**Visit note: toy distributor with its own shops, spring range**

They want a wired remote-control walking robot with a gun in its chest, in the style of the tin toys today's parents grew up with. It is for children from six, and for the parents who pay. They order 50,000 a year. They have no factory, but their shop counters repair returns, so a clerk with one screwdriver and no soldering iron must be able to open it and change what fails electrically.

One button makes it walk, swing its arms and light its eyes. The other makes it stand, rattle and flash the gun. Letting go stops it. Pressing both must do no harm.

- Standing size: at most 300 mm high and 155 mm wide, for the shelf carton.
- Mass: at most 650 g with cells and handset.
- Supply: 3 V from round cells that any shop sells, 2.4 W while walking, three hours of walking per set.
- Handset: at most 55 mm wide and 20 mm thick. At least 800 mm of free lead.
- Pace: at least 60 mm/s on tables and smooth floors, indoors and dry.
- Children will hold the legs and twist the arms while it runs. That must break nothing.
- It must survive a fall of 0.7 m.
- EN 71-1 and EN 62115 apply. Cells may be reached only with a tool. Where a leg enters another part, the gap stays under 5 mm.

Works cost should stay under 9 euros without cells.

We can use what a toy works normally has: presses, painting, pad printing, moulding, blow moulding, ultrasonic welding, die casting, springs and wire, turned and headed parts, plating, sewing, board assembly and a packing line. Motors, lamps, switches, gear units, cord and fasteners come from the usual catalogues.

---

**What the cells must do**

At 3 V, 2.4 W is 0.8 A: 0.6 A for the motor and 0.2 A for the eye lamps. AA cells give perhaps 1.3 Ah at that drain, about 1.6 hours, which is too short. C cells give about 4 Ah, or five hours. D cells last longer, but a pair weighs some 145 g more, which takes an estimated 520 g toy to 665 g. So it is two C cells.

They cannot go in the handset, because the largest C cell is 26.2 mm thick and the handset may be 20 mm. In the robot there are three places. Above the gearbox, cells standing up take the 269 mm figure past 300 mm, and cells lying down bring it to 298 mm and make it top-heavy. Beside the gearbox, legs and arm wires move out to 33 mm from the middle, so a cell on each side makes the toy about 150 mm wide and needs two doors. Behind the gearbox they fit, in a hump that ends about level with the heels.

**Steps without balancing**

Driven wheels under fixed legs would be simple, but that is not walking. Lifting each foot asks for a weight shift and risks a fall from a table. I keep both feet on the floor and let them shuffle. Each foot has two rollers that turn only forward, so the foot moving back grips and pushes the body on.

A foot rigid on its leg would tilt with it. At 8.7° and 65 mm between axles, one roller would lift 10 mm. So each leg is a parallelogram: the leg swings on a hip rod, and a flat steel link 20 mm behind it keeps the sole level.

The crank throws 3.6 mm, 24.4 mm above the hip. That swings the leg 8.3° one way and 8.7° the other, and 101 mm lower the foot travels 30 mm. One crank turn gives up to 60 mm. The ratchet has 11 teeth on a tyre of 39 mm circumference, so each step can lose up to 3.6 mm.

**One motor for walking and shooting**

Two motors would make the logic trivial, but a second motor with its own gearing works against the 9 euro aim. One 130-size motor does both jobs by reversing. A swing gear on a counterweighted rocker follows the motor's direction through 36°. One way it meets the walking train, the other way the gun's wheel. A light spring gives it the drag that throws it over.

The motor stands upright and drives a crown gear. Laid across, its 25 mm can and 9 mm shaft would not fit between side plates 26 mm apart, and the legs would have to move out.

**Torque at the crank and the gun**

At 1.4 mN m the motor would turn at 14,700 × (1 − 1.4/6.4) = 11,500 rpm on a full 3 V. The lead costs some of that: four cores of 0.2 mm² and 0.94 m make 0.33 Ω, or 0.26 V at 0.8 A. I count on 9,600 rpm, which needs 2.6 V at the motor.

Walking is geared 3 × 3 × 3.2 × 4 = 115:1, so the crank turns at 83 rpm. It gets 1.4 mN m × 115 × 0.9⁴ = 0.106 N m. The most the robot can use is the grip of one foot, 4.66 N × 0.8 = 3.7 N. At the fork that is 3.7 × 101/24.4 = 15 N, and at the crank 0.055 N m, plus about 0.02 N m of rim friction.

A stalled motor would push 0.48 N m into a held leg. The crank gear therefore drives through a sprung nylon dog with 45° flanks. Its spring presses with 16 N at 4.5 mm radius, and with 17 N as the dogs ride out, so it slips at about 0.12 N m with friction of 0.2. I size the legs for 0.15 N m, or 42 N at the fork in mid-swing. With the crank 30° from either end of the swing its lever is halved, and a leg held there can be pushed with 83 N, and nearer the end with more.

The gun is geared 36:1. A two-lobe cam at 267 rpm drops a zinc striker on a spring-steel plate nine times a second. The spring's 1.7 N puts 1.2 N on a cam of at most 5.5 mm radius, under 7 mN m against 37 mN m available.

**Arms that can be twisted**

A cranked wire runs from each shoulder into a slot in the leg plate and swings the arm about 10° each way against its leg. An arm keyed solidly to that wire would bend it the first time a child turned it. An O-ring between hub and collar slips instead.

**A tin face on a moulded body**

An all-metal body needs a die for every panel and leaves edges to fold away. Moulded shells suit 50,000 a year, and one painted, embossed 0.3 mm steel plate gives the chest its tin look. Shells are ABS, because polystyrene is brittle and a fall brings 0.475 × 9.81 × 0.7 = 3.3 J. Walls are 1.4 to 1.8 mm, drafted, with one parting plane at each seam.

Gears and eccentrics are moulded acetal and run greased. The frame, cover, leg plates, links, soles and cord plate are steel strip from dies, and tabs instead of screws join the frame to its cover. Rods and pins are cold headed. The rocker and striker are die-cast zinc because both need weight. Only the motor pinion and the hexagonal crank shaft are machined from bar.

**Two buttons that cannot short the cells**

Each button works a bronze leaf that rests on the minus strip and is pressed onto the plus strip. One leaf feeds each side of the motor. One button runs it forward, the other backward. Both together put both sides on plus, and nothing turns. Letting go shorts the motor, which brakes it. Leaves and strips stamped in-house also save bought switches.

The eye lamps lie across the motor. The gun's three light-emitting diodes are fed through the striker's contact, so they flash once per blow and stay dark while it walks. A resettable fuse sits at the cells and another in the motor's lead. Ribs in the well keep a reversed cell off the plus contact.

**Leads, building and repair**

The four-core cord enters through a strain-relief bushing, with a crimped ferrule behind it and another in the handset. A bushing snapped into the torso back would take pliers to free, and its 8 mm hole would not pass the plug, which is 9.8 mm wide. So it sits in a plate of its own, on two screws over an opening of 10.6 × 7.8 mm that plug, ferrule and the bushing's tail all pass through. The plate is 1.5 mm steel, laid with its burr to the wall, because only 1.5 mm is left above and below the bushing to take a pull on the cord. Cord, cells, motor, flasher, eyes and gun lamps each plug into a small board beside the battery well.

The crank goes into the gearbox frame from outside, and nearly everything else from the open side. The cover, with the motor on it, closes the frame and is tabbed, and then the second eccentric goes on. Feet and legs are built apart and hung on two rods with push nuts. The torso back takes the cord with its plate on two screws and the walker on two more, then the plugs, arms, head and chest, and four screws close the body. A clerk undoes those four to reach every plug, and the plate's two to change the handset.

**Check against the order**

- Height 268.6 mm of 300 mm and width 138 mm of 155 mm over the arms: met.
- Mass, at most 650 g: not shown. The estimate is 520 g, but heavier shells could bring it near 600 g, so it has to be added up from the parts' volumes before release.
- 3 V from two cells of 1.5 V: met. 2.4 W and three hours: calculated, to be tested.
- Handset 47 mm of 55 mm wide and 17 mm of 20 mm thick over the buttons: met. Free lead about 900 mm, where 800 mm is asked: met.
- Pace: about 70 to 80 mm/s calculated at 9,600 rpm after the play at the fork, which needs nearly fresh cells. At 2.4 V from the cells the same load leaves about 53 to 61 mm/s, so the target may be missed from about the middle of a set's life: to be tested. The crank needs at most 0.055 + 0.02 = 0.075 N m, though, not the 0.106 N m counted here. For that the motor gives 1.0 mN m at 14,700 × (2.14/3 − 1.0/6.4) = 8,200 rpm, or about 60 to 68 mm/s, less what the two fuses cost. That leaves no margin, so the walk must also be timed at 2.4 V, and if it falls short there, the gearing must be made quicker.
- Held legs and twisted arms: clutch and O-ring provided. Their slip torques depend on friction, to be tested. Leg plates, pegs and rods must also be worked out for the higher force near the ends of the swing.
- Fall of 0.7 m: to be tested.
- Gap at the legs: missed. It is about 4.8 mm at the ends of the swing, and the 1.2° by which a sole can pitch adds 0.3 mm at the collar's edge, 14 mm above the ankle pin, which makes 5.1 mm. Once closed in, it is to be tested with a 5 mm rod. To keep fingers out, the feet's collars must come down nearer the ankle pins, where the legs sway less, and the openings in torso and feet must close in, until the gap stays under 5 mm with all play taken up. Closer openings alone will not do, as at the other end of the swing only about 0.4 mm is left before the legs rub.
- Cells behind a screwed door: met. The rest of both standards: to be tested.
- Both pressed and release: met by the circuit. Walking and shooting also need the swing gear's drag to throw the rocker over at each reversal, which isn't shown: that drag has to be worked out against the rocker's friction, then tested.
- Counter repair: missed in part. One screwdriver reaches every plug, but whole units must be changed: the head for an eye lamp, the chest for a gun lamp, the gearbox with its legs for a motor, the torso back for the cells' fuse, a corroded battery contact or the flasher's leaf, the small board for the motor's fuse, the handset with its cord for a switch or a broken core. The cord comes out with its plug, bushing and plate, by the same screwdriver. The cells' fuse must plug onto its terminal instead of being soldered, and for that a push-on contact has to be found that fits where the leg plate swings to within about 3 mm of the terminal. For the rest I ask the buyer: will the shops stock heads, chests, gearboxes, torso backs, boards and handsets with cord and plate as spares?
- Cost, under 9 euros without cells: not costed, which must be done before release. The single motor, the stamped switches and the tabbed gearbox serve it.

Pin play lets each sole pitch about 1.2°. That stays open, as part of the gap missed at the legs. I accept two weak spots. The pawls fall by their own weight, so they work only upright. The foot's skirt clears the floor by 1.5 mm, which rules out carpet.

Open points, not yet in the model below:

- Foot collars and leg openings, whose heights and gaps have to be worked out: both hold up its release.
- Fuse connection: this too, as it changes the battery terminal and perhaps the torso back's mould.

design.py (build123d, millimetres) builds the pieces and their assembly, and ends with product, the parts list, where each made piece names the folder of its shop programs. Its other words: bodies: what moves as one, the first standing still; joins: how the copies of a body hold; joints: a tree, each at 0 in the pose drawn; flexible: thin and springy; stops: copies that meet at the end of a range; loops: pins that close a linkage; couples: gears, screws, belts and cables; followers: pushed along until they touch; rolls: how it runs on the floor; springs: their two ends; cables: drawn only; order: each copy with the way it comes from, and how far; show: about six seconds of the product at work; slack: loose by nature, but captive; along: threaded on before the wire is fixed; pushed: stays until it is moved on; bends: pressed aside as the other moves; yearly: how many are made in a year; spec: the ratings, loads, sizes and flows of such a product; drives: what moves each axis; tools: tool points with their payload. Part 1 of 4:

FILE: design.py
"""Wired remote-control walking robot with a gun chest. It faces -y; its own left is +x."""
import functools
import math

from build123d import *


# ---- General
DRAFT = 1
CORE_DRAFT = 0.6
ADD, CUT = Mode.ADD, Mode.SUBTRACT
SCREW_D, SCREW_HEAD, SCREW_SHORT, SCREW_LONG = 2.6, 4.9, 6.5, 8
PILOT_D, CLEAR_D, BOSS_D, WELL_D = 2.1, 2.9, 5.2, 5.6
STUD_D, STUD_HEAD_D, STUD_HEAD_H = 2, 3.6, 0.7  # heat-staked studs


def polar(centre, radius, angle):
    return centre[0] + radius * math.cos(math.radians(angle)), centre[1] + radius * math.sin(math.radians(angle))


# ---- Torso: shells, chest and gearbox share the robot's own datum, the floor under its middle
WALL = 1.6
TORSO_BOTTOM, TORSO_TOP, TORSO_HALF = 112, 208, 48
TORSO_BACK = 32
BROW, RIM_TOP, RIM_BOTTOM, BELLY = (-20.5, 207.6), (-32.3, 197.3), (-37.7, 123.5), (-28.5, 112.4)  # front profile, y and z
SLAT_Z, SLAT_X = (199, 201.4), (4.6, 40.8)
BAND_X, BAND_TOP, BAND_NOTCH = (8.5, 35.2), 121.6, 120.4
JET, JET_D, JET_FRONT, JET_BACK = (50, 116.8), 7.4, -24, 14  # the two lower corner bosses
SHOULDER_Z, SHOULDER_X = 174.5, 56.2
SHOULDER_STEPS = [(22, 51.3), (20, 54.2), (18.2, SHOULDER_X)]  # radius and x of each step
TORSO_SCREWS = [(x * side, z) for x, z in ((36, 198.3), (39, 121)) for side in (1, -1)]
TORSO_SCREW_Y = -19.5
NECK_SLOT = (27.5, 8.2)  # half width and half depth
CORD_ENTRY, CORD_D = (30, 188), 3.8  # entry
CORD_PLATE, CORD_PLATE_T, CORD_OPENING = (10.9, 5.2), 1.5, (5.3, 3.9)  # the plate that holds the bushing, and the opening under it: half width and half height
CORD_SCREWS = [(CORD_ENTRY[0] - 8.4, CORD_ENTRY[1]), (CORD_ENTRY[0] + 8.4, CORD_ENTRY[1])]
CORD_SEAT = TORSO_BACK + CORD_PLATE_T
BUSH_HOLE, BUSH_FLATS, BUSH_HEAD_D, BUSH_HEAD, BUSH_TAIL = 8, 7.3, 11, 4.8, 7.2  # strain relief bushing 8 x 7.3, which kinks a cord of 3.8
FERRULE_D, FERRULE_L = 6.4, 4  # crimped on each end of the cord

PLATE_Y, PLATE_T = -30, 0.3
PLATE_TOP, PLATE_BOTTOM = (43.2, 194.3), (30.9, 129.7)  # half width and z
OPENING = [(26.7, 153.6), (34.5, 163.2), (34.5, 190)]
PLATE_TABS = [(39.2, PLATE_TOP[1]), (20, PLATE_BOTTOM[1])]
TAB_W = 3.6
PORT_Z, PORT_D, PORT_RING = 149.8, 5, (6, 0.3)  # the ring's diameter and height
METER, METER_SIZE = (15.4, 138.4), (20.5, 11.6)
PLATE_RIBS = [(-2.4, 138.4, 9, 90), (0, 138.4, 9, 90), (2.4, 138.4, 9, 90), (30.3, 147.5, 8, 80), (-30.3, 147.5, 8, 100)]  # x, z, length, angle
RIB_W, RIB_H, METER_H = 0.8, 0.4, 0.8
FAN_RIBS, FAN_Z, FAN_L, FAN_W, FAN_H = [(35.7, 88), (37.4, 85.5), (39.1, 83)], 180.5, 13, 0.4, 0.25  # x and angle; spread at their upper ends
STRIP_Z, STRIP_FORMS = 191.8, [(6.5, 7.8, 1.2), (18.4, 7.4, 1.2), (28, 4.2, 1.8), (36.2, 4.2, 1.8)]  # bars and domes over the opening: x, length, width
PLATE_SEAT = PLATE_Y + PLATE_T
PANEL_SEAT = PLATE_SEAT + WALL

TRAY_WALL, TRAY_RIM, TRAY_FLOOR = 1.4, -34, -25
TRAY_EDGE = [(25.2, 154.6), (25.2, 157.2), (27.6, 157.2), (27.6, 160), (30, 160), (30, 162.8), (32.6, 162.8), (32.6, 185.8)]
BARRELS, BARREL_D, BARREL_BORE, MUZZLE = [(-22, 170.7), (0, 179), (22, 170.7)], 13, 4.6, -41
BORE_FLOOR, BORE_WALL, PRONG_X = -29, 1.2, 2.4
LED_D, LED_SEAT = 3, BORE_FLOOR + BORE_WALL  # a 3 mm lamp looks into each bore
BREECH = [(15, 155.5), (15, 163.7), (6, 171.6)]
BREECH_Y, BREECH_Z, BREECH_OVAL, BREECH_RIM = -30.5, 161.6, (7.6, 8.9), 1.6
BREECH_PAD_X, BREECH_RIVETS, BREECH_RIB_PITCH, HATCH_PITCH = 9.6, (159.2, 162.6), 2.1, 2.6
FLOOR_SLOT = (7, 12.3, 171.2, 173)
PANEL_HALF, PANEL_PEGS = 36.4, [(-33, 155.4), (33, 155.4)]

# ---- Battery well
CELL_D, CELL_L = 26, 50  # IEC R14 (C); the well takes the largest, 26.2
CELL_X, CELL_Y, CELL_Z = 13.4, 29.4, 116.7
WELL_FRONT, WELL_WALL, WELL_HALF, WELL_END = 14.5, 1.5, 27, 2.4
HUMP_Y, HUMP_HALF, HUMP_TOP = 43, 30.2, 182.4
DOOR_T, DOOR_HALF, DOOR_SCREW_Z, DOOR_TONGUE = 1.6, 28.4, 176, 4
DOOR_THREAD, DOOR_SCREW_L, DOOR_NECK = 2.5, 7, (1.9, 2.3)  # captive screw M2.5; its neck's diameter and length
INSERT_D, INSERT_L, RETAINER_D, RETAINER_T = 3.5, 4, 5, 0.4  # heat-set insert M2.5 x 4, and the washer that keeps the screw in the door
CONTACT_T, CONTACT_W, CONTACT_R, CONTACT_LEAN, CONTACT_REACH, CONTACT_STUD = 0.4, 10, 0.8, 6, 14.2, 5
BRIDGE_STUD_X, CONTACT_PRELOAD = 5, 4.5  # 1.1 N on the shortest cell, 3.8 N on the longest
KEY_X, KEY_STAND, KEY_Y = (5.5, 6.9), 1.45, 34  # ribs beside each plus contact, which only a cell's pip passes
SCOOP_HALF, SCOOP_TOP, SCOOP_Y = 5.2, 177, 35  # room for a fingertip over each cell

# ---- Junction board: about its middle, x across and y up
BOARD_AT, BOARD_Y, BOARD_W, BOARD_L, BOARD_T = (37, 148), 24.6, 15, 41, 1.6
BOARD_SCREW, BOARD_PEG, BOARD_PTC, BOARD_RESISTOR = (0, 0.3), (0, 17.8), (0, -17.3), (3.7, -12)
PIN_PITCH, PIN_HOLE, SOCKET_SIDES, SOCKET_END, SOCKET_H, SOCKET_DEPTH, PLUG_TOP = 2, 0.75, (-2.8, 1.7), 1.95, 6, 4.8, 8  # JST PH
SOCKETS = {"cord": (0, 13.2, 4), "battery": (-3.5, -11.4, 2), "motor": (-3.5, 7.2, 2), "flasher": (-3.5, -5.4, 2), "eyes": (3.5, 7.2, 2), "gun": (3.5, -5.4, 2)}  # x, y, ways

# ---- Head
HEAD_WALL, HEAD_HALF, CHIN_Z, VISOR_Z, HEAD_TOP = 1.6, 38, 213, 229, 251.4
HEAD_BACK = 22
VISOR_YAW, VISOR_LEAN, EYE = 6, 8, (19, -32, 240.4)
EYES = [(hand * EYE[0], EYE[2]) for hand in (1, -1)]
LENS_W, LENS_H, LENS_SEAT, PRISM = 31.4, 16, 0.9, 2
FACE_Y, FACE_HALF = -19.5, 27.5
MOUTH_Z, MOUTH_HALF, MOUTH_R, MOUTH_APEX = (215.8, 224.9), 21, 26, -31
CROWN_TOP, CROWN_FOOT = (23.2, -10.5, 266.8), (30.6, -21.5, 251)  # half width, y and z
CROWN_RIB_PITCH, CROWN_RIB_W, CROWN_RIVET_X = 5.3, 3.2, 18
CAP_R, HEIGHT = 10.2, 268.6
NECK_HALF, NECK_DEPTH, NECK_R = 27.3, 13, 20.5
EAR_Z, EAR_X, EAR_D, EAR_L, EAR_SPIGOT = 237, 38.4, 27, 12.6, 19
HEAD_PEGS = [(-16, 259), (16, 259)]
LAMP_D, HOLDER_D, HOLDER_L, EYE_LAMP_Y = 5.6, 8, 5, 2

# ---- Arms, about the shoulder axis: y and z
ARM_X, ARM_WALL, HUB_R, HUB_T, ARM_T, HAND_T = 56.6, 1.5, 18, 10.6, 9, 10.4
ELBOW, ELBOW_R, WRIST = (1.5, -47.5), 10, (-2.5, -73.5)
UPPER_ARM = [(-11.5, -10), (-7.5, -47), (-9.8, -68), (5.5, -68), (10, -47), (11.5, -10)]
HAND = [(-10, -66.5), (-16, -68.5), (-25.3, -89.5), (-24.6, -92), (-21.5, -91.5), (-15, -78.5), (-6, -79), (-1.3, -84), (-1.5, -91),
        (-16.3, -98.5), (-17, -101.6), (-14.7, -102.8), (2.4, -93.6), (7.5, -71), (6.2, -66.5)]
PALM = [(-13.6, -70), (-15.6, -76.2), (-5.2, -77), (1, -83), (2.9, -82), (5.5, -70), (3.6, -67), (-8, -67)]
JOURNAL_D, HUB_FLANGE_D, HUB_SQUARE, HUB_END, SPIGOT_D, SPIGOT_END = 10, 15, 5.6, 46, 6.3, 48.2
ARM_RIBS = (-2, 3.4)
HUB_FLANGE_X = SHOULDER_X - WALL - 2.3
LINK_WIRE, LINK_X, LINK_PIN, LINK_END, LINK_BEND = 2, 32, (3, 152), 15.4, 3
PILOT_END, NECK_D, BULKHEAD_X, BULKHEAD_HALF = 55.5, 6, (38, 39.3), 5.2  # the wire runs on into the hub, and the collar's neck turns in a bulkhead
SLIP_BORE, SLIP_CORD, SLIP_SEAT, CUP_BORE, CUP_D, COLLAR_FOOT = 4, 1.5, 4.1, 6.5, 9.6, LINK_X - 1.5  # O-ring, squeezed 19%
CUP_FLOOR, CUP_BACK = HUB_END - 0.2, HUB_END - 1.8

# ---- Legs and feet
HIP_Z, ANKLE_Z, PIVOT_Y, LINK_Y, LEG_SWING = 125, 24, -15, 5, 9
LEG_IN, LEG_STEP, LEG_SEAM, LEG_RIB, LEG_OUT = 8.8, 16.5, 19, 23, 30
LEG_FRONT, LEG_REAR, LEG_BOTTOM, LEG_TOP, LEG_WALL, LEG_RIB_H = -19, 10, 18, 133, 1.4, 1.2
LEG_TONGUE, LEG_CUT = -3, (30, 116.9)  # behind this y the leg ends at these heights, so that the link's ends stand in the open
FRONT_GAP, REAR_GAP = 2.6, 2.8  # where a leg enters torso and foot; they open to about 4.8 as it swings, and the foot's to 5.1 as the sole pitches, which is too much
STEP_Z, KNEE_Z, KNEE_D, SHIN_PANEL = (102.7, 106.5), 81, 16, (57, 98)
PEG_Y, LINK_GUIDES = -11, (52, 74, 96)
SHIN_PEGS, SHIN_PEG_D = [(PEG_Y, 40), (PEG_Y, 72)], 2.8
PLATE_PEGS, PLATE_PEG_D = [(PEG_Y, 98), (PEG_Y, 116)], 4
PLATE_HALF, PLATE_END, PLATE_NECK = 6, 93.5, 120  # the leg plate
LIP_W, LIP_Z, FORK_FLOOR, FORK_ROOT = 3, (143.8, 155), 138, (-24.5, 140)  # its fork
ROD_D, PIN_D, PIN_PLAY, STRIP_T, LINK_W, CURL = 3, 2, 0.1, 0.8, 6.4, 280
FOOT_IN, FOOT_OUT, FOOT_SKIRT, FOOT_TOP, FOOT_WALL = 1.2, 45, 1.5, 35.5, 1.5
TOE, TOE_KNEE, INSTEP = -41.5, 13, -32.5
HEEL, HEEL_KNEE, HEEL_TOP = 45.5, 18, 20
TOE_PANEL, COLLAR_TOP, TOE_NOTCH = (7.4, 29.3), 38, (14.6, 32, 7.3)
HEEL_RIBS = (-6, 2, 10)
FOOT_MID = (FOOT_IN + FOOT_OUT) / 2
SOLE_T, SOLE_Z, SOLE_HALF, SOLE_SHELF, SOLE_WINDOW = 0.5, 2.6, 18.8, 27.6, (-20, 27)
SOLE_SCREWS, SHELF_Y = [(36, -19.2), (36, 14)], (-23.5, 19)
ROLLER_Y, ROLLER_L, TYRE_BORE, TYRE_SEAT, TYRE_CORD, TYRE_AT = (-29, 36), 35.8, 7.5, 8, 2.5, 12.6
AXLE_Z = TYRE_BORE / 2 + TYRE_CORD
RATCHET_TEETH, RATCHET_ROOT, RATCHET_TIP, RATCHET_FACE = 11, 4.6, 5.6, 124
PAWL_AT, PAWL_T, PAWL_W = (4, 8.9), 0.4, 14  # from the roller's axle
PAWL_R = PIN_D / 2 + 0.1
PAWL_STOP, PAWL_LIFT = (-5.5, 13.7), 15  # the corner of a fin in the foot, y from the pawl's pin and z, and how far it lets the pawl rise
PAWL_TIP = polar((-PAWL_AT[0], -PAWL_AT[1]), RATCHET_ROOT + 0.14, RATCHET_FACE - 4)
PAWL_L = math.sqrt(math.hypot(*PAWL_TIP) ** 2 - PAWL_R ** 2)
PAWL_ANGLE = math.degrees(math.atan2(-PAWL_TIP[1], -PAWL_TIP[0]) + math.atan2(PAWL_R, PAWL_L))

# ---- Gearbox: axes along x, given as y and z
MODULE, PRESSURE, SHIFT, BACKLASH = 0.5, 20, 0.3, 0.05
PINION, CROWN, SWING, IDLER, CRANK_WHEEL, GUN_WHEEL = 10, 30, 30, 32, 40, 40
TO_IDLER, TO_SWING, ROCKER_ANGLE, ROCKER_THROW, TO_GUN, TO_STRIKER = 30, 76, -24, 36, 63, 20
ROCKER_L, STOP_R, STOP_D = MODULE * (PINION + SWING) / 2 + 0.1, 6, 2  # opened by the play that the load takes up
STOP_SLOT, STOP_INSET = STOP_D + 0.5, 2.2  # the slot follows the arc of the rocker's peg: its width, and the degrees by which its end centres lie inside the throw
ROCKER_BORE, PINION_TRIM = 2.05, 0.1  # reamed; the motor's pinion is turned under its full tip circle, for the crown
CRANK_AT = (-8.9, 149.4)
IDLER_AT = polar(CRANK_AT, MODULE * (PINION + CRANK_WHEEL) / 2, TO_IDLER)
SWING_AT = polar(IDLER_AT, MODULE * (PINION + IDLER) / 2, TO_SWING)
CROWN_AT = polar(SWING_AT, -ROCKER_L, ROCKER_ANGLE)
GUN_AT = polar(polar(CROWN_AT, ROCKER_L, ROCKER_ANGLE + ROCKER_THROW), MODULE * (PINION + GUN_WHEEL) / 2, TO_GUN)
STRIKER_AT = polar(GUN_AT, 15, TO_STRIKER)
BOX_HALF, BOX_T, BOX_R, END_PLAY = 13, 0.6, 0.6, 0.2
BOX_FRONT, BOX_REAR, BOX_BOTTOM, BOX_TOP = -18.5, 12.6, 111, 204.8
BOX_TABS, BOX_TAB_W = (-4, 128, 14.7), 4  # y on the floor, z on the back, y on the roof
BOX_WINDOWS = [(-14, 8, 114.5, 120.5), (-14, 8, 129.5, 143), (-14, 8, 159, 164.5)]
BOX_EAR_Y, BOX_EAR_Z, BOX_EAR_X = 22.4, 197.2, 19.5
HUB_LEFT, HUB_RIGHT, SHAFT_D, GEAR_HUB_D = -BOX_HALF + END_PLAY, 2, 2, 4.2
KNURL = (-3.5, 2)
CRANK_PLANE, IDLER_PLANE, SWING_PLANE, CROWN_DISC = (-11, -8.2), (-6.8, -4), (-2.9, -0.4), (0.8, 2.2)
CROWN_FACE = (7.1, 8.3)
MOTOR_D, MOTOR_FLATS, MOTOR_L, MOTOR_BOSS, MOTOR_SHAFT_L, MOTOR_TAG = 20.1, 15.1, 25, 6.1, 9, 6.6  # size 130 can
MOTOR_X, MOTOR_Y, MOTOR_Z = 5.4, CROWN_AT[0], CROWN_AT[1] + 13
MOTOR_TOP, SHELF_HALF, PINION_L, PINION_BORE = MOTOR_Z + MOTOR_L, 6, 6, 1.9
PINION_FLATS = SHAFT_D - 0.05  # a broached hexagon, whose six flats yield to the shaft where a tight round bore would split
THROW, ECCENTRIC_D, ECCENTRIC_HUB, ECCENTRIC_END, HEXAGON = 3.6, 13, 5.6, 20.4, 3
DOGS, DOG_H, DOG_SLEEVE_D, DOG_SLEEVE_L = 4, 0.6, 5.4, 2
CRANK_END, CLIP_GROOVE, CLIP_D, CLIP_T, CLIP_PLAY = 22.2, 2.3, 6, 0.6, 0.05  # E-clips DIN 6799
CAM_LOW, CAM_HIGH, CAM_CLIFF, CAM_RISE = 2.4, 5.5, 112, 130
NOSE_CLEAR = 0.6  # the striker's nose stays off the cam's low part, so that the hammer always lands
STRIKER_PLANE, HAMMER_TOP, GONG_Z, GONG_Y, GONG_T = (-11, -8), 10.7, 194.5, (6, 19.5), 0.3
FLASHER_T, FLASHER_Y, FLASHER_Z, FLASHER_STUDS = 0.25, 27.9, 197.2, (6, 11)
# Coil springs: wire, outside diameter, active coils, free and fitted length
CLUTCH_SPRING = (0.7, 5.4, 11, 27.2, BOX_HALF - 0.4 - CRANK_PLANE[1] - 1.3)
DRAG_SPRING = (0.3, 3, 3, 3.2, 2.2)
STRIKER_SPRING = (0.35, 5.8, 4, 11, BOX_TOP - BOX_T - STRIKER_AT[1] - HAMMER_TOP)  # wide and soft, as its seat swings sideways

# ---- Handset, about its middle: x across, y along, z out of its face
CASE_W, CASE_L, CASE_CORNER, CASE_WALL, CASE_BEVEL = 47, 93, 6.5, 1.8, 1.3
CASE_H = 7  # half its thickness
CASE_AT, CASE_TURN = (147.3, 37, 61.5), 15
COLLAR_D, COLLAR_L = 12, 10
BUTTONS, BUTTON_D, BUTTON_TOP, BUTTON_TRAVEL = (23.3, -6.3), 15.8, 10, 2
FIELD_Y, FIELD_SIZE = -31.2, (37, 23)
CASE_SCREWS, CASE_SCREW_Z, CASE_SCREW_SEAT = [(-12, 38), (12, 38), (0, -31)], -2.6, -4.2
LEAF_T, LEAF_W, LEAF_Z, LEAF_ROOT, LEAF_BEND, LEAF_TIP, LEAF_LEAN, LEAF_STUD = 0.2, 12, -2, -21.3, -16.5, 17.4, 4, (-19.2, 3.6)
LEAF_WAIST, LEAF_WAIST_X = 9, -9.5  # it passes between the button's stops
BUS_T, BUS_W, BUS_L, BUS_HOLES = 0.5, 4.4, 48, 5.5
BUS_Y, LEAF_PRELOAD, LEAF_PAD = sum(BUTTONS) / 2, 6, 8
STEM_GAP = 0.9  # the preloaded leaf bows up into 0.75 of it; the button makes contact after 1.2 of its travel, at 3.8 N
leaf_top = lambda x: LEAF_Z + LEAF_T + (x - LEAF_BEND) * math.tan(math.radians(LEAF_LEAN))
PLUS_BUS, MINUS_BUS = (13.4, -1.7), (18.4, leaf_top(LEAF_TIP) - 0.02)  # x and underside; the leaf rocks over the plus strip's edge, and its tip stays off the minus strip
BUTTON_ROOF, BUTTON_SEAT, BUTTON_STOP = BUTTON_TOP - 1.9, 1, (6.35, 7.7)  # the return spring's ends, and the radii of the stops under the rim
BUTTON_SPRING = (0.7, 12.2, 3, 11, BUTTON_ROOF - BUTTON_SEAT)


# ======== Features. Each acts on the part being built.
def view(axis, at):
    """The sketch plane square to an axis: "x" shows y and z, "y" shows x and z, "z" shows x and y. A plane of one's own is offset."""
    if isinstance(axis, Plane):
        return axis.offset(at)
    return Plane.XZ.offset(-at) if axis == "y" else {"x": Plane.YZ, "z": Plane.XY}[axis].offset(at)


def heading(axis, start, end):
    return (view(axis, end).origin - view(axis, start).origin).normalized()


def rect(u0, u1, v0, v1):
    return [(u0, v0), (u1, v0), (u1, v1), (u0, v1)]


def both_sides(half):
    """A symmetric outline from its right half."""
    return [*half, *((-p[0], *p[1:]) for p in reversed(half))]


def ring(count, radius, centre=(0, 0), start=0):
    return [polar(centre, radius, start + 360 * k / count) for k in range(count)]


def outline(points, r=0):
    """A polygon with corners of radius r; a third number gives a corner its own radius."""
    with BuildSketch() as sketch:
        Polygon(*(p[:2] for p in points), align=None)
        for p in points:
            if radius := p[2] if len(p) > 2 else r:
                fillet(sketch.vertices().sort_by_distance((*p[:2], 0))[0], radius)
    return sketch.sketch


def pad(axis, start, end, shape, taper=0, r=0, mode=ADD):
    """Extrudes a sketch or polygon along an axis; taper is the draft, which narrows it toward the end."""
    plane, way = view(axis, start), heading(axis, start, end)
    sketch = plane.location * (outline(shape, r) if isinstance(shape, list) else shape)
    with BuildPart() as lump:
        extrude(sketch, abs(end - start), way)
        if taper:
            draft([f for f in lump.faces() if abs(f.normal_at().dot(way)) < 0.5], Plane(plane.origin, z_dir=way), taper)
    return add(lump.part, mode=mode)


def post(axis, start, end, spots, d, taper=0, mode=ADD):
    """Round posts or holes of diameter d at the start; taper narrows them toward the end."""
    length, foot = abs(end - start), (Align.CENTER, Align.CENTER, Align.MIN)
    with Locations(*(Plane(view(axis, start).from_local_coords(p), z_dir=heading(axis, start, end)) for p in spots)):
        if taper:
            return Cone(d / 2, d / 2 - length * math.tan(math.radians(taper)), length, align=foot, mode=mode)
        return Cylinder(d / 2, length, align=foot, mode=mode)


def turned(axis, spots, profile, mode=ADD):
    """Revolves a profile of (radius, place along the axis) at each spot."""
    section = Plane.XZ * outline(profile)
    with BuildPart() as lump:
        revolve(section, Axis.Z)
    for p in spots:
        add(Plane(view(axis, 0).from_local_coords(p), x_dir=view(axis, 0).x_dir, z_dir=heading(axis, 0, 1)).location * lump.part, mode=mode)


def studs(axis, start, end, spots, staked):
    """Studs through a strip that lies from start to end; staking turns their length into a head."""
    way = math.copysign(1, end - start)
    post(axis, start, end + way * (STUD_HEAD_H if staked else STUD_HEAD_H * (STUD_HEAD_D / STUD_D) ** 2), spots, STUD_D)
    if staked:
        post(axis, end, end + way * STUD_HEAD_H, spots, STUD_HEAD_D)


def faceted(facets, inside, wall=0, symmetric=True):
    """The body bounded by flat facets, three points each, set in by wall."""
    block = Solid.make_box(400, 400, 400, Plane(Vector(inside) - Vector(200, 200, 200)))
    for side in (1, -1) if symmetric else (1,):
        for facet in facets:
            a, b, c = (Vector(side * x, y, z) for x, y, z in facet)
            normal = (b - a).cross(c - a).normalized()
            normal *= math.copysign(1, normal.dot(a - Vector(inside)))
            if side > 0 or abs(normal.X) > 1e-6:
                block = block.split(Plane(a - normal * wall, z_dir=normal), Keep.BOTTOM)
    return block


def across(p, q):
    """The facet along x through two points of a side profile."""
    return (0, *p), (10, *p), (0, *q)


def upright(p, q):
    """The facet along z through two points of a plan."""
    return (*p, 0), (*p, 10), (*q, 0)


def lengthwise(p, q):
    """The facet along y through two points of a front view."""
    return (p[0], 0, p[1]), (p[0], 10, p[1]), (q[0], 0, q[1])


def keep_half(side):
    """Keeps what lies in front of (-1) or behind (1) the seam at y = 0."""
    split(bisect_by=Plane.XZ, keep=Keep.TOP if side < 0 else Keep.BOTTOM)


def flange(sheet, p, q, angle, t, r, leg):
    """Bends a flange on the edge p to q of a sheet (outward is on the left; a positive angle folds up). leg is its outline, x along the edge
    and y out from the bend. Returns the flange's own plane."""
    a, b = sheet.from_local_coords(p), sheet.from_local_coords(q)
    along, up = (b - a).normalized(), sheet.z_dir
    hinge = Axis(a + up * (t + r if angle > 0 else -r), along * math.copysign(1, angle))
    revolve(Face(Wire.make_polygon([a, b, b + up * t, a + up * t])), hinge, abs(angle))
    flat = Plane(a - along * (a - sheet.origin).dot(along), x_dir=along, z_dir=up)
    bent = Plane(Face.make_rect(1, 1, flat).rotate(hinge, abs(angle)).center(), x_dir=along, z_dir=up.rotate(Axis((0, 0, 0), hinge.direction), abs(angle)))
    if leg:
        pad(bent, 0, t, leg)
    return bent


def tongue(u0, u1, length, r):
    """A flange's plain leg, with rounded outer corners."""
    return [(u0, 0), (u1, 0), (u1, length, r), (u0, length, r)]


def emboss(sheet, t, spot, length, width, r, high, angle=0):
    """A raised flat with 45 degree walls, hollow beneath."""
    frame = Plane(sheet.from_local_coords(spot), x_dir=sheet.x_dir.rotate(Axis((0, 0, 0), sheet.z_dir), angle), z_dir=sheet.z_dir)
    for level, grow, mode in ((t, high, ADD), (0, high, CUT)):
        with BuildSketch() as foot:
            if length == width == 2 * r:
                Circle(r + grow)
            elif width == 2 * r:
                SlotOverall(length + 2 * grow, width + 2 * grow)
            else:
                RectangleRounded(length + 2 * grow, width + 2 * grow, r + grow)
        pad(frame, level, level + high, foot.sketch, 45, mode=mode)


def slot(p, q, width):
    with BuildSketch() as sketch:
        SlotCenterPoint(((p[0] + q[0]) / 2, (p[1] + q[1]) / 2), q, width)
    return sketch.sketch


def curved_slot(centre, radius, start, angle, width):
    with BuildSketch() as sketch:
        with BuildLine() as middle:
            CenterArc(centre, radius, start, angle)
        SlotArc(middle.edge(), width)
    return sketch.sketch


def flatted(d, flats, centre=(0, 0)):
    """A circle with a flat above and below."""
    with BuildSketch() as sketch, Locations(centre):
        Circle(d / 2)
        Rectangle(d, flats, mode=Mode.INTERSECT)
    return sketch.sketch


def involute(angle):
    return math.tan(angle) - angle


def tooth_half_angle(teeth, shift, radius):
    pressure, base = math.radians(PRESSURE), MODULE * teeth / 2 * math.cos(math.radians(PRESSURE))
    at_pitch = (math.pi / 2 + 2 * shift * math.tan(pressure) - BACKLASH / MODULE) / teeth
    return math.degrees(at_pitch + involute(pressure) - involute(math.acos(min(base / radius, 1))))


def tip_radius(teeth):
    return MODULE * (teeth / 2 + 1 + (SHIFT if teeth == PINION else -SHIFT))


@functools.cache
def gear(teeth, trim=0):
    """Involute teeth, the first on +x. Pinions are shifted out and wheels in by as much."""
    shift = SHIFT if teeth == PINION else -SHIFT
    root, tip = MODULE * (teeth / 2 - 1.25 + shift), tip_radius(teeth) - trim
    start = max(root, MODULE * teeth / 2 * math.cos(math.radians(PRESSURE)))
    with BuildSketch() as sketch:
        with BuildLine():
            for k in range(teeth):
                at = lambda radius, side, n=k: polar((0, 0), radius, 360 * n / teeth + side * tooth_half_angle(teeth, shift, radius))
                for side in (-1, 1):
                    Line(at(root, side), at(start, side))
                    ThreePointArc(at(start, side), at((start + tip) / 2, side), at(tip, side))
                Line(at(tip, -1), at(tip, 1))
                Line(at(root, 1), at(root, -1, k + 1))
        make_face()
    return sketch.sketch


def hexagon(flats):
    return ring(6, flats / math.sqrt(3))


def mirrored(piece):
    with BuildPart() as other:
        mirror(piece, Plane.YZ)
    return other.part


ORIGIN = [(0, 0)]


# ======== Torso
def torso_facets(side):
    """The torso's outer facets in front of (-1) or behind (1) the seam."""
    y = 29 * side
    shared = [across((0, TORSO_TOP), (-BROW[0] * side, BROW[1])), across((0, TORSO_BOTTOM), (-BELLY[0] * side, BELLY[1])),
              upright((TORSO_HALF, 0), (46.7, y)), ((37, 0, TORSO_TOP), (TORSO_HALF, 0, 202.3), (36.2, y, 207.4)),
              ((TORSO_HALF, 0, 122), (45, 0, TORSO_BOTTOM), (46.7, y, 122.4))]
    if side > 0:
        return shared + [upright((0, TORSO_BACK), (10, TORSO_BACK)), across((24, BROW[1]), (TORSO_BACK, 202)), upright((47, 26), (41, TORSO_BACK))]
    return shared + [across(BROW, RIM_TOP), across(RIM_TOP, RIM_BOTTOM), across(RIM_BOTTOM, BELLY), ((45.9, *RIM_TOP), (35.6, *RIM_BOTTOM), (46.7, y, 122.4))]


def chest_recess(wall=0):
    top, bottom = (PLATE_TOP[0] + 0.2, PLATE_SEAT, PLATE_TOP[1] + 0.3), (PLATE_BOTTOM[0] + 0.2, PLATE_SEAT, PLATE_BOTTOM[1] - 0.3)
    return faceted([upright((0, PLATE_SEAT), (10, PLATE_SEAT)), upright((0, -42), (10, -42)), across(top[1:], (-32.5, 195.9)),
                    across(bottom[1:], (-37.5, 125.3)), (top, bottom, (34.4, -37.5, 125.3))], (0, -35, 160), -wall)


def torso_bosses(side, wall=0):
    """The stepped shoulders and the corner bosses, or the room inside them."""
    steps, reach = [(0, 44)], 44
    for radius, x in SHOULDER_STEPS:
        steps += [(radius - wall, reach), (radius - wall - 0.1, x - wall - (0.9 if x == SHOULDER_X else 0.1))]
        reach = x - wall
    steps += [(JOURNAL_D / 2 - 1, SHOULDER_X - wall + 0.1), (0, SHOULDER_X - wall + 0.1)]
    end = JET_FRONT if side < 0 else JET_BACK
    for hand in (1, -1):
        turned("x", [(0, SHOULDER_Z)], [(r, hand * x) for r, x in steps])
        turned("y", [(hand * JET[0], JET[1])], [(0, 0), (JET_D / 2 + 0.9 - wall, 0), (JET_D / 2 - wall, end - side * wall, 1 if not wall else 0.3), (0, end - side * wall)])
        if not wall:
            pad("y", 0, end - side, rect(hand * 42, hand * JET[0], JET[1] - 2.2, JET[1] + 3), DRAFT)
    keep_half(side)


def shoulder_bulkheads(side):
    """Half of each arm's inner bearing, braced to the side wall; cut from the room inside a shell."""
    for hand in (1, -1):
        pad("y", side * TORSO_BACK, 0, rect(hand * (BULKHEAD_X[0] - 0.28), hand * (BULKHEAD_X[1] + 0.28), SHOULDER_Z - BULKHEAD_HALF - 0.28, SHOULDER_Z + BULKHEAD_HALF + 0.28), 0.5, mode=CUT)
        pad("y", side * TORSO_BACK, side * (CUP_D / 2 + 0.5), rect(hand * (BULKHEAD_X[0] + 0.2), hand * TORSO_HALF, SHOULDER_Z - 0.8, SHOULDER_Z + 0.8), 0.5, mode=CUT)


def torso_openings(side):
    """Shoulder bearings, neck slot and the opening for legs and gearbox, which follows the legs' ribs."""
    for hand in (1, -1):
        post("x", hand * TORSO_HALF, hand * ARM_X, [(0, SHOULDER_Z)], JOURNAL_D + 0.2, mode=CUT)
        post("x", hand * (BULKHEAD_X[0] - 1), hand * (BULKHEAD_X[1] + 1), [(0, SHOULDER_Z)], NECK_D + 0.2, mode=CUT)
    half, depth = NECK_SLOT
    neck = [(half + 0.2, 0), (half, depth * side)] + ([(14.8, -depth), (14.5, -17)] if side < 0 else [])
    pad("z", TORSO_TOP - 3, TORSO_TOP + 1, both_sides(neck), mode=CUT)
    face = LEG_FRONT - FRONT_GAP
    front = [(31.9, 0), (31.4, face), (LEG_RIB + 0.8, face), (LEG_RIB + 0.7, face - LEG_RIB_H), (LEG_STEP - 0.7, face - LEG_RIB_H), (LEG_STEP - 0.9, BOX_FRONT - 0.2)]
    pad("z", TORSO_BOTTOM - 1, TORSO_BOTTOM + 3, both_sides(front if side < 0 else [(31.9, 0), (31.6, LEG_REAR + REAR_GAP)]), mode=CUT)


@functools.cache
def torso_front_skin():
    with BuildPart() as skin:
        add(faceted(torso_facets(-1), (0, -10, 160)))
        keep_half(-1)
        fillet([e for e in skin.edges() if e.bounding_box().min.Y < -1], 0.8)
        band = faceted([across((-38, BAND_TOP - 0.6), (-30.4, BELLY[1] + 0.2)), across((-38, BAND_TOP - 0.4), (-34, BAND_TOP + 0.2)), upright((0, -27), (10, -27)),
                        across((-27, BELLY[1] + 0.15), (-31, BELLY[1] + 0.25)), ((BAND_X[1] + 0.6, -27, 112), (BAND_X[1], -30.4, 112), (32.2, -38, BAND_TOP))], (0, -30, 117))
        notch = faceted([upright((BAND_X[0] - 0.4, -27), (BAND_X[0] + 0.2, -38)), across((-38, BAND_NOTCH), (-34, BAND_NOTCH - 0.5))], (0, -30, 117))
        add(band - notch)
        brow = Plane((0, *RIM_TOP), x_dir=(1, 0, 0), z_dir=(0, RIM_TOP[1] - BROW[1], BROW[0] - RIM_TOP[0]))
        for z in SLAT_Z:
            up = (z - RIM_TOP[1]) / brow.y_dir.Z
            for hand in (1, -1):
                pad(brow, -0.2, 0.75, rect(hand * SLAT_X[0], hand * SLAT_X[1], up - 1.3, up + 1.3), 44)
        add(chest_recess(), mode=CUT)
        torso_bosses(-1)
    return skin.part


@functools.cache
def make_torso_front():
    with BuildPart() as room:
        add(faceted(torso_facets(-1), (0, -10, 160), WALL))
        torso_bosses(-1, WALL)
        add(chest_recess(WALL), mode=CUT)
        post("y", TORSO_SCREW_Y, -36, TORSO_SCREWS, BOSS_D, -DRAFT, CUT)
        shoulder_bulkheads(-1)
    with BuildPart() as front:
        add(torso_front_skin())
        add(room.part, mode=CUT)
        torso_openings(-1)
        post("y", TORSO_SCREW_Y, TORSO_SCREW_Y - 7.5, TORSO_SCREWS, PILOT_D, CORE_DRAFT, CUT)
        pad("y", PANEL_SEAT, PLATE_SEAT, both_sides([(x + 0.3, z + 0.3 * (1 if z > 170 else -1)) for x, z in OPENING]), r=1, mode=CUT)
        post("y", PANEL_SEAT, PLATE_SEAT, [(0, PORT_Z)], PORT_D - 0.4, mode=CUT)
        for x, z in PLATE_TABS:
            inward = -1 if z > SHOULDER_Z else 1
            for hand in (1, -1):
                pad("y", PANEL_SEAT, PLATE_SEAT, rect(hand * x - TAB_W / 2 - 0.3, hand * x + TAB_W / 2 + 0.3, z - inward * 0.2, z + inward * 1), mode=CUT)
        post("y", PANEL_SEAT, PANEL_SEAT + 2.5, PANEL_PEGS, STUD_D)
    return front.part


def battery_well(wall=0):
    """The well for the cells, or with a wall its outside."""
    return rect(-WELL_HALF - wall, WELL_HALF + wall, CELL_Z - WELL_END - wall, CELL_Z + CELL_L + WELL_END + wall)


def widening(start, end, points, taper, mode):
    """A pocket or block along y that has its size at the start and grows toward the end."""
    grow = abs(end - start) * math.tan(math.radians(taper))
    (u0, v0), (u1, v1) = points[0], points[2]
    pad("y", end, start, rect(u0 - grow, u1 + grow, v0 - grow, v1 + grow), taper, mode=mode)


def scoop(x, wall=0):
    return rect(x - SCOOP_HALF - wall, x + SCOOP_HALF + wall, CELL_Z + CELL_L, SCOOP_TOP + wall)


def around_cord(half_width, half_height):
    x, z = CORD_ENTRY
    return rect(x - half_width, x + half_width, z - half_height, z + half_height)


def on_board(spot):
    return BOARD_AT[0] + spot[0], BOARD_AT[1] + spot[1]


@functools.cache
def torso_back_skin():
    floor, middle = WELL_FRONT + WELL_WALL, CELL_Z + CELL_L / 2
    with BuildPart() as skin:
        add(faceted(torso_facets(1), (0, 10, 160)))
        keep_half(1)
        fillet([e for e in skin.edges() if e.bounding_box().max.Y > 1], 0.8)
        torso_bosses(1)
        pad("y", TORSO_BACK - 1, HUMP_Y + DOOR_T, rect(-HUMP_HALF, HUMP_HALF, TORSO_BOTTOM + 0.5, HUMP_TOP), CORE_DRAFT, 2)
        pad("y", HUMP_Y, HUMP_Y + DOOR_T, rect(-DOOR_HALF - 0.2, DOOR_HALF + 0.2, CELL_Z - WELL_END - 0.2, HUMP_TOP + 1), mode=CUT)
        widening(floor, HUMP_Y, battery_well(), CORE_DRAFT, CUT)
        for hand in (1, -1):  # the plus end is at the top on the robot's left, at the bottom on its right
            x, pip = hand * CELL_X, middle + hand * CELL_L / 2
            pad("y", HUMP_Y, SCOOP_Y, scoop(x), 2, 2, CUT)
            for way in (1, -1):
                pad("y", floor, KEY_Y, rect(x + way * KEY_X[0], x + way * KEY_X[1], pip - hand * KEY_STAND, pip + hand * (WELL_END + 1)), 0.5)
                pad("y", floor, floor - 0.3, rect(x - 3, x + 3, middle + way * 13 - 0.6, middle + way * 13 + 0.6), 20, mode=CUT)  # polarity marks
            pad("y", floor, floor - 0.3, rect(x - 0.6, x + 0.6, middle + hand * 10, middle + hand * 16), 20, mode=CUT)
        post("y", HUMP_Y, HUMP_Y - INSERT_L, [(0, DOOR_SCREW_Z)], INSERT_D, mode=CUT)
        post("y", HUMP_Y, HUMP_Y - DOOR_SCREW_L, [(0, DOOR_SCREW_Z)], CLEAR_D, CORE_DRAFT, CUT)
    return skin.part


def screw_wells(wall=0, mode=CUT):
    post("y", TORSO_SCREW_Y + WALL - wall * 2.4, TORSO_BACK + (-1 if wall else 1), TORSO_SCREWS, WELL_D + 2 * wall, -CORE_DRAFT, mode)


def door_slot(start, end, mode=CUT):
    pad("z", start, end, rect(-DOOR_TONGUE - 0.3, DOOR_TONGUE + 0.3, HUMP_Y - 1.9, HUMP_Y), mode=mode)


@functools.cache
def make_torso_back(staked=True):
    tube_wall, terminal_z = 1.3, CELL_Z + CELL_L
    with BuildPart() as room:
        add(faceted(torso_facets(1), (0, 10, 160), WALL))
        torso_bosses(1, WALL)
        pad("y", TORSO_BACK - WALL, HUMP_Y - WALL, rect(-HUMP_HALF + WALL, HUMP_HALF - WALL, terminal_z + WELL_END + WELL_WALL + 0.3, HUMP_TOP - WALL), DRAFT)
        widening(WELL_FRONT, TORSO_BACK - WALL, battery_well(WELL_WALL), CORE_DRAFT, CUT)
        post("y", HUMP_Y - 8.5, HUMP_Y, [(0, DOOR_SCREW_Z)], 2 * INSERT_D, -DRAFT, CUT)
        shoulder_bulkheads(1)
        post("y", BOARD_Y, TORSO_BACK, [on_board(BOARD_SCREW)], BOSS_D, -DRAFT, CUT)
        post("y", BOARD_Y, TORSO_BACK, [on_board(BOARD_PEG)], STUD_D + 1.4, -DRAFT, CUT)
        post("y", BOARD_Y, BOARD_Y - BOARD_T - 0.6, [on_board(BOARD_PEG)], STUD_D, mode=CUT)
        post("y", BOARD_Y, TORSO_BACK, [on_board((x, y)) for x in (-5.5, 5.5) for y in (BOARD_PEG[1], BOARD_PTC[1])], STUD_D, -DRAFT, CUT)  # the board rests on these
        post("y", BOX_EAR_Y, TORSO_BACK, [(hand * BOX_EAR_X, BOX_EAR_Z) for hand in (1, -1)], BOSS_D, -DRAFT, CUT)
        post("y", TORSO_BACK - 6.6, TORSO_BACK, CORD_SCREWS, BOSS_D, -DRAFT, CUT)
        for hand in (1, -1):
            pad("y", TORSO_BACK - WALL, BOX_EAR_Y + 1, rect(hand * BOX_EAR_X - 0.7, hand * BOX_EAR_X + 0.7, BOX_EAR_Z - 9, BOX_EAR_Z), DRAFT, mode=CUT)
            pad("y", WELL_FRONT, BOX_REAR - 3, rect(hand * (BOX_HALF + BOX_T + 0.1), hand * (BOX_HALF + BOX_T + 1.5), 140, 150), DRAFT, mode=CUT)
            pad("y", HUMP_Y, SCOOP_Y - 1.4, scoop(hand * CELL_X, 1.4), 2, 3.4, CUT)
        pad("y", TORSO_BACK - WALL, FLASHER_Y + FLASHER_T, rect(FLASHER_STUDS[0] - 2, FLASHER_STUDS[1] + 2, FLASHER_Z - 2, FLASHER_Z + 2), DRAFT, mode=CUT)
    with BuildPart() as back:
        add(torso_back_skin())
        add(room.part, mode=CUT)
        torso_openings(1)
        screw_wells(tube_wall, ADD)
        screw_wells()
        post("y", TORSO_SCREW_Y - 2, TORSO_SCREW_Y, TORSO_SCREWS, BOSS_D + 0.25, mode=CUT)  # the front's bosses nest here
        post("y", TORSO_SCREW_Y, TORSO_SCREW_Y + WALL, TORSO_SCREWS, CLEAR_D, mode=CUT)
        post("y", BOX_EAR_Y, BOX_EAR_Y + 7.2, [(hand * BOX_EAR_X, BOX_EAR_Z) for hand in (1, -1)], PILOT_D, CORE_DRAFT, CUT)
        post("y", BOARD_Y, BOARD_Y + 5.6, [on_board(BOARD_SCREW)], PILOT_D, CORE_DRAFT, CUT)
        pad("y", TORSO_BACK - WALL, TORSO_BACK, around_cord(*CORD_OPENING), r=1, mode=CUT)
        post("y", TORSO_BACK, TORSO_BACK - 5.6, CORD_SCREWS, PILOT_D, CORE_DRAFT, CUT)
        for x in (CELL_X, -CELL_X):
            for z0, z1 in ((terminal_z - 0.4, terminal_z + 2.2), (CELL_Z - 2.2, CELL_Z + 0.4)):
                pad("y", WELL_FRONT, WELL_FRONT + WELL_WALL, rect(x - CONTACT_W / 2 - 0.2, x + CONTACT_W / 2 + 0.2, z0, z1), mode=CUT)
        door_slot(TORSO_BOTTOM, CELL_Z)
        studs("y", WELL_FRONT, WELL_FRONT - CONTACT_T, [p for hand in (1, -1) for p in ((hand * CELL_X, terminal_z - CONTACT_STUD), (hand * BRIDGE_STUD_X, CELL_Z + CONTACT_STUD))], staked)
        studs("y", FLASHER_Y + FLASHER_T, FLASHER_Y, [(x, FLASHER_Z) for x in FLASHER_STUDS], staked)
    return back.part


def make_cord_plate():
    """Holds the cord's bushing over an opening that the cord's plug passes through."""
    with BuildPart() as plate:
        pad("y", TORSO_BACK, CORD_SEAT, around_cord(*CORD_PLATE), r=1.5)
        pad("y", TORSO_BACK, CORD_SEAT, flatted(BUSH_HOLE, BUSH_FLATS, CORD_ENTRY), mode=CUT)
        post("y", TORSO_BACK, CORD_SEAT, CORD_SCREWS, CLEAR_D, mode=CUT)
    return plate.part


def make_battery_door():
    bottom = CELL_Z - WELL_END
    with BuildPart() as door:
        pad("y", HUMP_Y, HUMP_Y + DOOR_T, rect(-DOOR_HALF, DOOR_HALF, bottom, HUMP_TOP - 0.4), 2, 1)
        pad("y", HUMP_Y, HUMP_Y - 1.6, rect(-DOOR_TONGUE, DOOR_TONGUE, bottom - 1.5, bottom + 4), 2)
        for k in range(4):
            pad("y", HUMP_Y + DOOR_T, HUMP_Y + DOOR_T + 0.5, rect(-10, 10, 158 + 3 * k, 159.4 + 3 * k), 20)  # thumb grip
        post("y", HUMP_Y, HUMP_Y + DOOR_T, [(0, DOOR_SCREW_Z)], DOOR_THREAD + 0.2, mode=CUT)
        post("y", HUMP_Y, HUMP_Y + RETAINER_T + 0.1, [(0, DOOR_SCREW_Z)], RETAINER_D + 0.3, mode=CUT)
    return door.part


CHEST = Plane.XZ.offset(-PLATE_SEAT)
CHEST_FORMS = [((x, z), length, RIB_W, RIB_W / 2, RIB_H, angle) for x, z, length, angle in PLATE_RIBS] + [form for hand in (1, -1) for form in (
    ((hand * METER[0], METER[1]), *METER_SIZE, 1.5, METER_H, 0),
    *(((hand * x, FAN_Z), FAN_L, FAN_W, FAN_W / 2, FAN_H, 90 + hand * (angle - 90)) for x, angle in FAN_RIBS),
    *(((hand * x, STRIP_Z), length, width, width / 2, RIB_H, 0) for x, length, width in STRIP_FORMS))]
PORT_FORM = (PORT_RING[0], PORT_RING[0], PORT_RING[0] / 2, PORT_RING[1])


def make_chest_plate(closed=True):
    """Tinplate with embossed meters, ribs and domes; four tabs are bent over behind the torso's wall."""
    r, relief, root = 0.2, 0.5, 0.5
    through, fold = WALL - 2 * r, 2
    edge = []
    for (half, z), (x, _), way in ((PLATE_BOTTOM, PLATE_TABS[1], 1), (PLATE_TOP, PLATE_TABS[0], -1)):
        side = [(x - TAB_W / 2 - relief, z), (x - TAB_W / 2 - relief, z + way * 0.9), (x - TAB_W / 2, z + way * 0.9), (x - TAB_W / 2, z + way * root),
                (x + TAB_W / 2, z + way * root), (x + TAB_W / 2, z + way * 0.9), (x + TAB_W / 2 + relief, z + way * 0.9), (x + TAB_W / 2 + relief, z), (half, z, 0.6)]
        edge += side[::way]
    with BuildPart() as plate:
        pad(CHEST, 0, PLATE_T, both_sides(edge))
        pad(CHEST, 0, PLATE_T, both_sides(OPENING), r=1, mode=CUT)
        emboss(CHEST, PLATE_T, (0, PORT_Z), *PORT_FORM)
        post(CHEST, 0, PLATE_T + PORT_RING[1], [(0, PORT_Z)], PORT_D, mode=CUT)
        for form in CHEST_FORMS:
            emboss(CHEST, PLATE_T, *form)
        for (x, z), way in zip(PLATE_TABS, (1, -1)):
            for hand in (1, -1):
                u0, u1 = way * hand * x - TAB_W / 2, way * hand * x + TAB_W / 2
                leg = rect(u0, u1, 0, through) if closed else tongue(u0, u1, through + math.pi / 2 * (r + PLATE_T / 2) + fold, 0.6)
                tab = flange(CHEST, (way * u0, z - way * root), (way * u1, z - way * root), -90, PLATE_T, r, leg)
                if closed:
                    flange(tab, (u0, through), (u1, through), -90, PLATE_T, r, tongue(u0, u1, fold, 0.6))
    return plate.part


def breech_oval(grow=0):
    width, height = BREECH_OVAL
    return slot((0, BREECH_Z - (height - width) / 2), (0, BREECH_Z + (height - width) / 2), width + 2 * grow)


def floor_slots(start, end, mode=CUT):
    x0, x1, z0, z1 = FLOOR_SLOT
    for hand in (1, -1):
        pad("y", start, end, rect(hand * x0, hand * x1, z0, z1), mode=mode)

@functools.cache
def make_gun_panel():
    floor_back, flange_back = TRAY_FLOOR + TRAY_WALL, PANEL_SEAT + TRAY_WALL
    inner = [(x - TRAY_WALL, z + (TRAY_WALL if z < SHOULDER_Z else -TRAY_WALL)) for x, z in TRAY_EDGE]
    hatch = [(i * HATCH_PITCH / 2, 158 + j * HATCH_PITCH / 2) for i in range(-22, 23) for j in range(20) if (i + j) % 2 == 0]
    with BuildPart() as diamond:
        pad("y", TRAY_FLOOR, TRAY_FLOOR + 0.3, ring(4, HATCH_PITCH / 2 - 0.4), 30)
    with BuildPart() as panel:
        pad("y", PANEL_SEAT, flange_back, both_sides([(PANEL_HALF, 152.6, 1), (PANEL_HALF, 192.4, 1), (6.5, 192.4), (6.5, 186.8)]))
        pad("y", PANEL_SEAT, TRAY_RIM, both_sides(TRAY_EDGE), DRAFT)
        pad("y", flange_back, floor_back, both_sides(TRAY_EDGE), DRAFT)
        pad("y", TRAY_RIM, TRAY_FLOOR, both_sides(inner), DRAFT, mode=CUT)
        pad("y", TRAY_FLOOR, BREECH_Y, both_sides(BREECH), 2)
        for k in range(-7, 7):
            x = (k + 0.5) * BREECH_RIB_PITCH
            pad("y", BREECH_Y, BREECH_Y - 0.5, rect(x - 0.6, x + 0.6, 157, min(170.8, 175.4 - 0.88 * abs(x))), 15)
        for hand in (1, -1):
            rivets = [(hand * BREECH_PAD_X, z) for z in BREECH_RIVETS]
            pad("y", BREECH_Y, BREECH_Y - 1, slot(*rivets, 4), 10)
            post("y", BREECH_Y - 1, BREECH_Y - 1.5, rivets, 1.9, 40)
            pad("y", floor_back, BREECH_Y + TRAY_WALL, [(hand * 5.6, 157), (hand * 13.4, 157), (hand * 13.4, 163), (hand * 5.6, 169.6)], DRAFT, mode=CUT)
        pad("y", floor_back, BREECH_Y + TRAY_WALL, rect(-4.2, 4.2, 167, 170), DRAFT, mode=CUT)
        pad("y", BREECH_Y, BREECH_Y - 1.4, breech_oval(BREECH_RIM + 0.1), 15)
        pad("y", floor_back, BREECH_Y - 1.4, breech_oval(0.1), CORE_DRAFT, mode=CUT)
        floor_slots(TRAY_FLOOR, floor_back)
        r, bore = BARREL_D / 2, BARREL_BORE / 2
        turned("y", BARRELS, [(0, TRAY_FLOOR), (r + 0.2, TRAY_FLOOR), (r, MUZZLE, 1.4), (bore, MUZZLE, 0.6), (bore - 0.2, BORE_FLOOR), (0, BORE_FLOOR)])
        for x, z in BARRELS:
            for dx in (-PRONG_X, PRONG_X):
                pad("y", TRAY_FLOOR, MUZZLE + 5, rect(x + dx - 0.7, x + dx + 0.7, z - r - (2.2 if x else 0.9), z - r + 1.4), CORE_DRAFT)  # prongs
        for way in (1, -1):  # sights on the middle muzzle
            pad("y", MUZZLE, MUZZLE - 0.3, rect(-0.8, 0.8, BARRELS[1][1] + way * (bore + 0.7), BARRELS[1][1] + way * (r - 1.5)), 20)
        turned("y", BARRELS, [(0, floor_back), (r - 1.4, floor_back), (r - 1.6, MUZZLE + 2.4), (bore + BORE_WALL + 0.1, MUZZLE + 2.4), (bore + BORE_WALL - 0.1, LED_SEAT), (0, LED_SEAT)], CUT)
        post("y", LED_SEAT, BORE_FLOOR, BARRELS, LED_D + 0.1, mode=CUT)
        post("y", PANEL_SEAT, flange_back, PANEL_PEGS, STUD_D + 0.1, mode=CUT)
        with Locations(*((x, 0, z) for x, z in hatch if hatch_is_free(x, z))):
            add(diamond.part, mode=CUT)
    return panel.part


def hatch_is_free(x, z):
    """Whether a diamond lies on open floor, clear of wall, breech, slots and barrels."""
    x = abs(x)
    return z < 183.3 and x < min(29.8, z - 135.4) and z > 158.5 and (x > 16.4 or z > min(173, 180 - x)) and all(math.dist((x, z), b) > BARREL_D / 2 + 1.6 for b in BARRELS) \
        and not (17.5 < x < 26.5 and 160.5 < z < 166) and not (FLOOR_SLOT[0] - 1.2 < x < FLOOR_SLOT[1] + 1.2 and z < FLOOR_SLOT[3] + 1.2)


def make_lamp_holder():
    with BuildPart() as holder:
        turned("z", ORIGIN, [(LAMP_D / 2 + 0.03, -1.2), (HOLDER_D / 2 + 1, -1.2), (HOLDER_D / 2 + 1, 0), (HOLDER_D / 2, 0), (HOLDER_D / 2 - 0.06, HOLDER_L),
                             (LAMP_D / 2 + 0.08, HOLDER_L)])
    return holder.part


# ======== Head
VISOR = Plane(EYE, x_dir=(math.cos(math.radians(VISOR_YAW)), math.sin(math.radians(VISOR_YAW)), 0),
              z_dir=Vector(0, -1, 0).rotate(Axis.X, -VISOR_LEAN).rotate(Axis.Z, VISOR_YAW))
CROWN_FACE_PLANE = Plane((0, *CROWN_FOOT[1:]), x_dir=(1, 0, 0), z_dir=(0, CROWN_FOOT[2] - CROWN_TOP[2], CROWN_TOP[1] - CROWN_FOOT[1]))


def head_body(side, wall=0):
    """Skull, crown, neck and ear pads of one half, or the room inside them."""
    y = 30 * side
    facets = [across((0, HEAD_TOP), (y, HEAD_TOP - 0.4)), across((0, CHIN_Z), (y, CHIN_Z + 0.4)), upright((HEAD_HALF, 0), (HEAD_HALF - 0.5, y)),
              ((HEAD_HALF, 0, VISOR_Z), (30.6, 0, CHIN_Z), (HEAD_HALF - 0.5, y, VISOR_Z))]
    if side < 0:
        brow = [tuple(VISOR.from_local_coords((u, -11.6))) for u in (-15, 15)]
        facets += [(*brow, EYE), (*brow, (30, -20.6, CHIN_Z + 0.3))]
    else:
        facets += [upright((0, HEAD_BACK), (10, HEAD_BACK)), upright((HEAD_HALF, HEAD_BACK - 5), (HEAD_HALF - 5, HEAD_BACK))]
    skull = faceted([*facets, upright((0, -2 * side), (10, -2 * side))], (0, 5 * side, 235), wall)
    half, edge, top = CROWN_TOP
    crown = faceted([across((0, top + 0.2), (-edge * side, top)), lengthwise((0, HEAD_TOP - 6), (10, HEAD_TOP - 6)), ((half + 0.2, 0, top), (half, -edge * side, top), (CROWN_FOOT[0], 0, CROWN_FOOT[2])),
                     across((-edge * side, top), (-CROWN_FOOT[1] * (side if side < 0 else 0.75), CROWN_FOOT[2])), upright((0, -2 * side), (10, -2 * side))], (0, 0, 258), wall)
    for lump in (skull, crown):
        add(lump if wall else lump.fillet(0.8, [e for e in lump.edges() if e.bounding_box().min.Z > EYE[2] or e.center().Z > VISOR_Z + 5 and e.length < 25]))
    bottom = TORSO_TOP + 0.05 - 5 * wall
    pad("y", 0, side * (NECK_DEPTH - wall), rect(wall - NECK_HALF, NECK_HALF - wall, bottom, CHIN_Z + 2.4), CORE_DRAFT)
    turned("z", ORIGIN, [(0, bottom), (NECK_R - wall, bottom + 0.5), (NECK_R - wall, CHIN_Z - 1.2), (NECK_R - 1.2 - 1.3 * wall, CHIN_Z + 1.2 + 0.7 * wall), (0, CHIN_Z + 1.2 + 0.7 * wall)])
    for hand in (1, -1):
        turned("x", [(0, EAR_Z)], [(0, hand * 30), (EAR_D / 2 - wall * 1.2, hand * 30), (EAR_D / 2 - wall * 1.2, hand * (EAR_X - 0.3 - wall)), (EAR_SPIGOT / 2 - 1, hand * (EAR_X - wall)), (0, hand * (EAR_X - wall))])
    if not wall:
        turned("z", ORIGIN, [(0, top - 1), (CAP_R, top - 1), (CAP_R, HEIGHT - 0.6, 0.6), (0, HEIGHT)])
    keep_half(side)


def face_recess(wall=0):
    """The hollow under the visor."""
    return faceted([upright((0, FACE_Y), (10, FACE_Y)), upright((0, -40), (10, -40)), upright((FACE_HALF, FACE_Y), (35.7, -31.6)),
                    across((FACE_Y, MOUTH_Z[1] + 1.3), (-33, VISOR_Z - 0.3)), across((FACE_Y, CHIN_Z + 1.8), (-33, CHIN_Z + 1.2))], (0, -25, 220), -wall)


def mouth(wall=0):
    """The curved band that stands out of that hollow."""
    r, (z0, z1) = MOUTH_R - wall, MOUTH_Z
    with BuildPart() as band:
        turned("z", [(0, MOUTH_APEX + MOUTH_R)], [(0, z0 + wall - 4.5), (r, z0 + wall, 0.6), (r, z1 - wall, 0.6), (0, z1 - wall + 0.6)])
        pad("y", FACE_Y + wall + 0.5, -40, rect(1.6 * wall - MOUTH_HALF, MOUTH_HALF - 1.6 * wall, 200, 240), 2, mode=Mode.INTERSECT)
    return band.part


def neck_tongues(side):
    """Hooks that lie under the torso's roof."""
    under = TORSO_TOP - WALL - 0.2
    hook = [(NECK_HALF - 1.8, TORSO_TOP + 1), (NECK_HALF - 1.8, under - 1.8), (NECK_HALF + 3, under - 1.8), (NECK_HALF + 3, under), (NECK_HALF, under), (NECK_HALF, TORSO_TOP + 1)]
    for hand in (1, -1):
        pad("y", 0, side * (NECK_SLOT[1] - 0.2), [(hand * x, z) for x, z in hook], CORE_DRAFT)
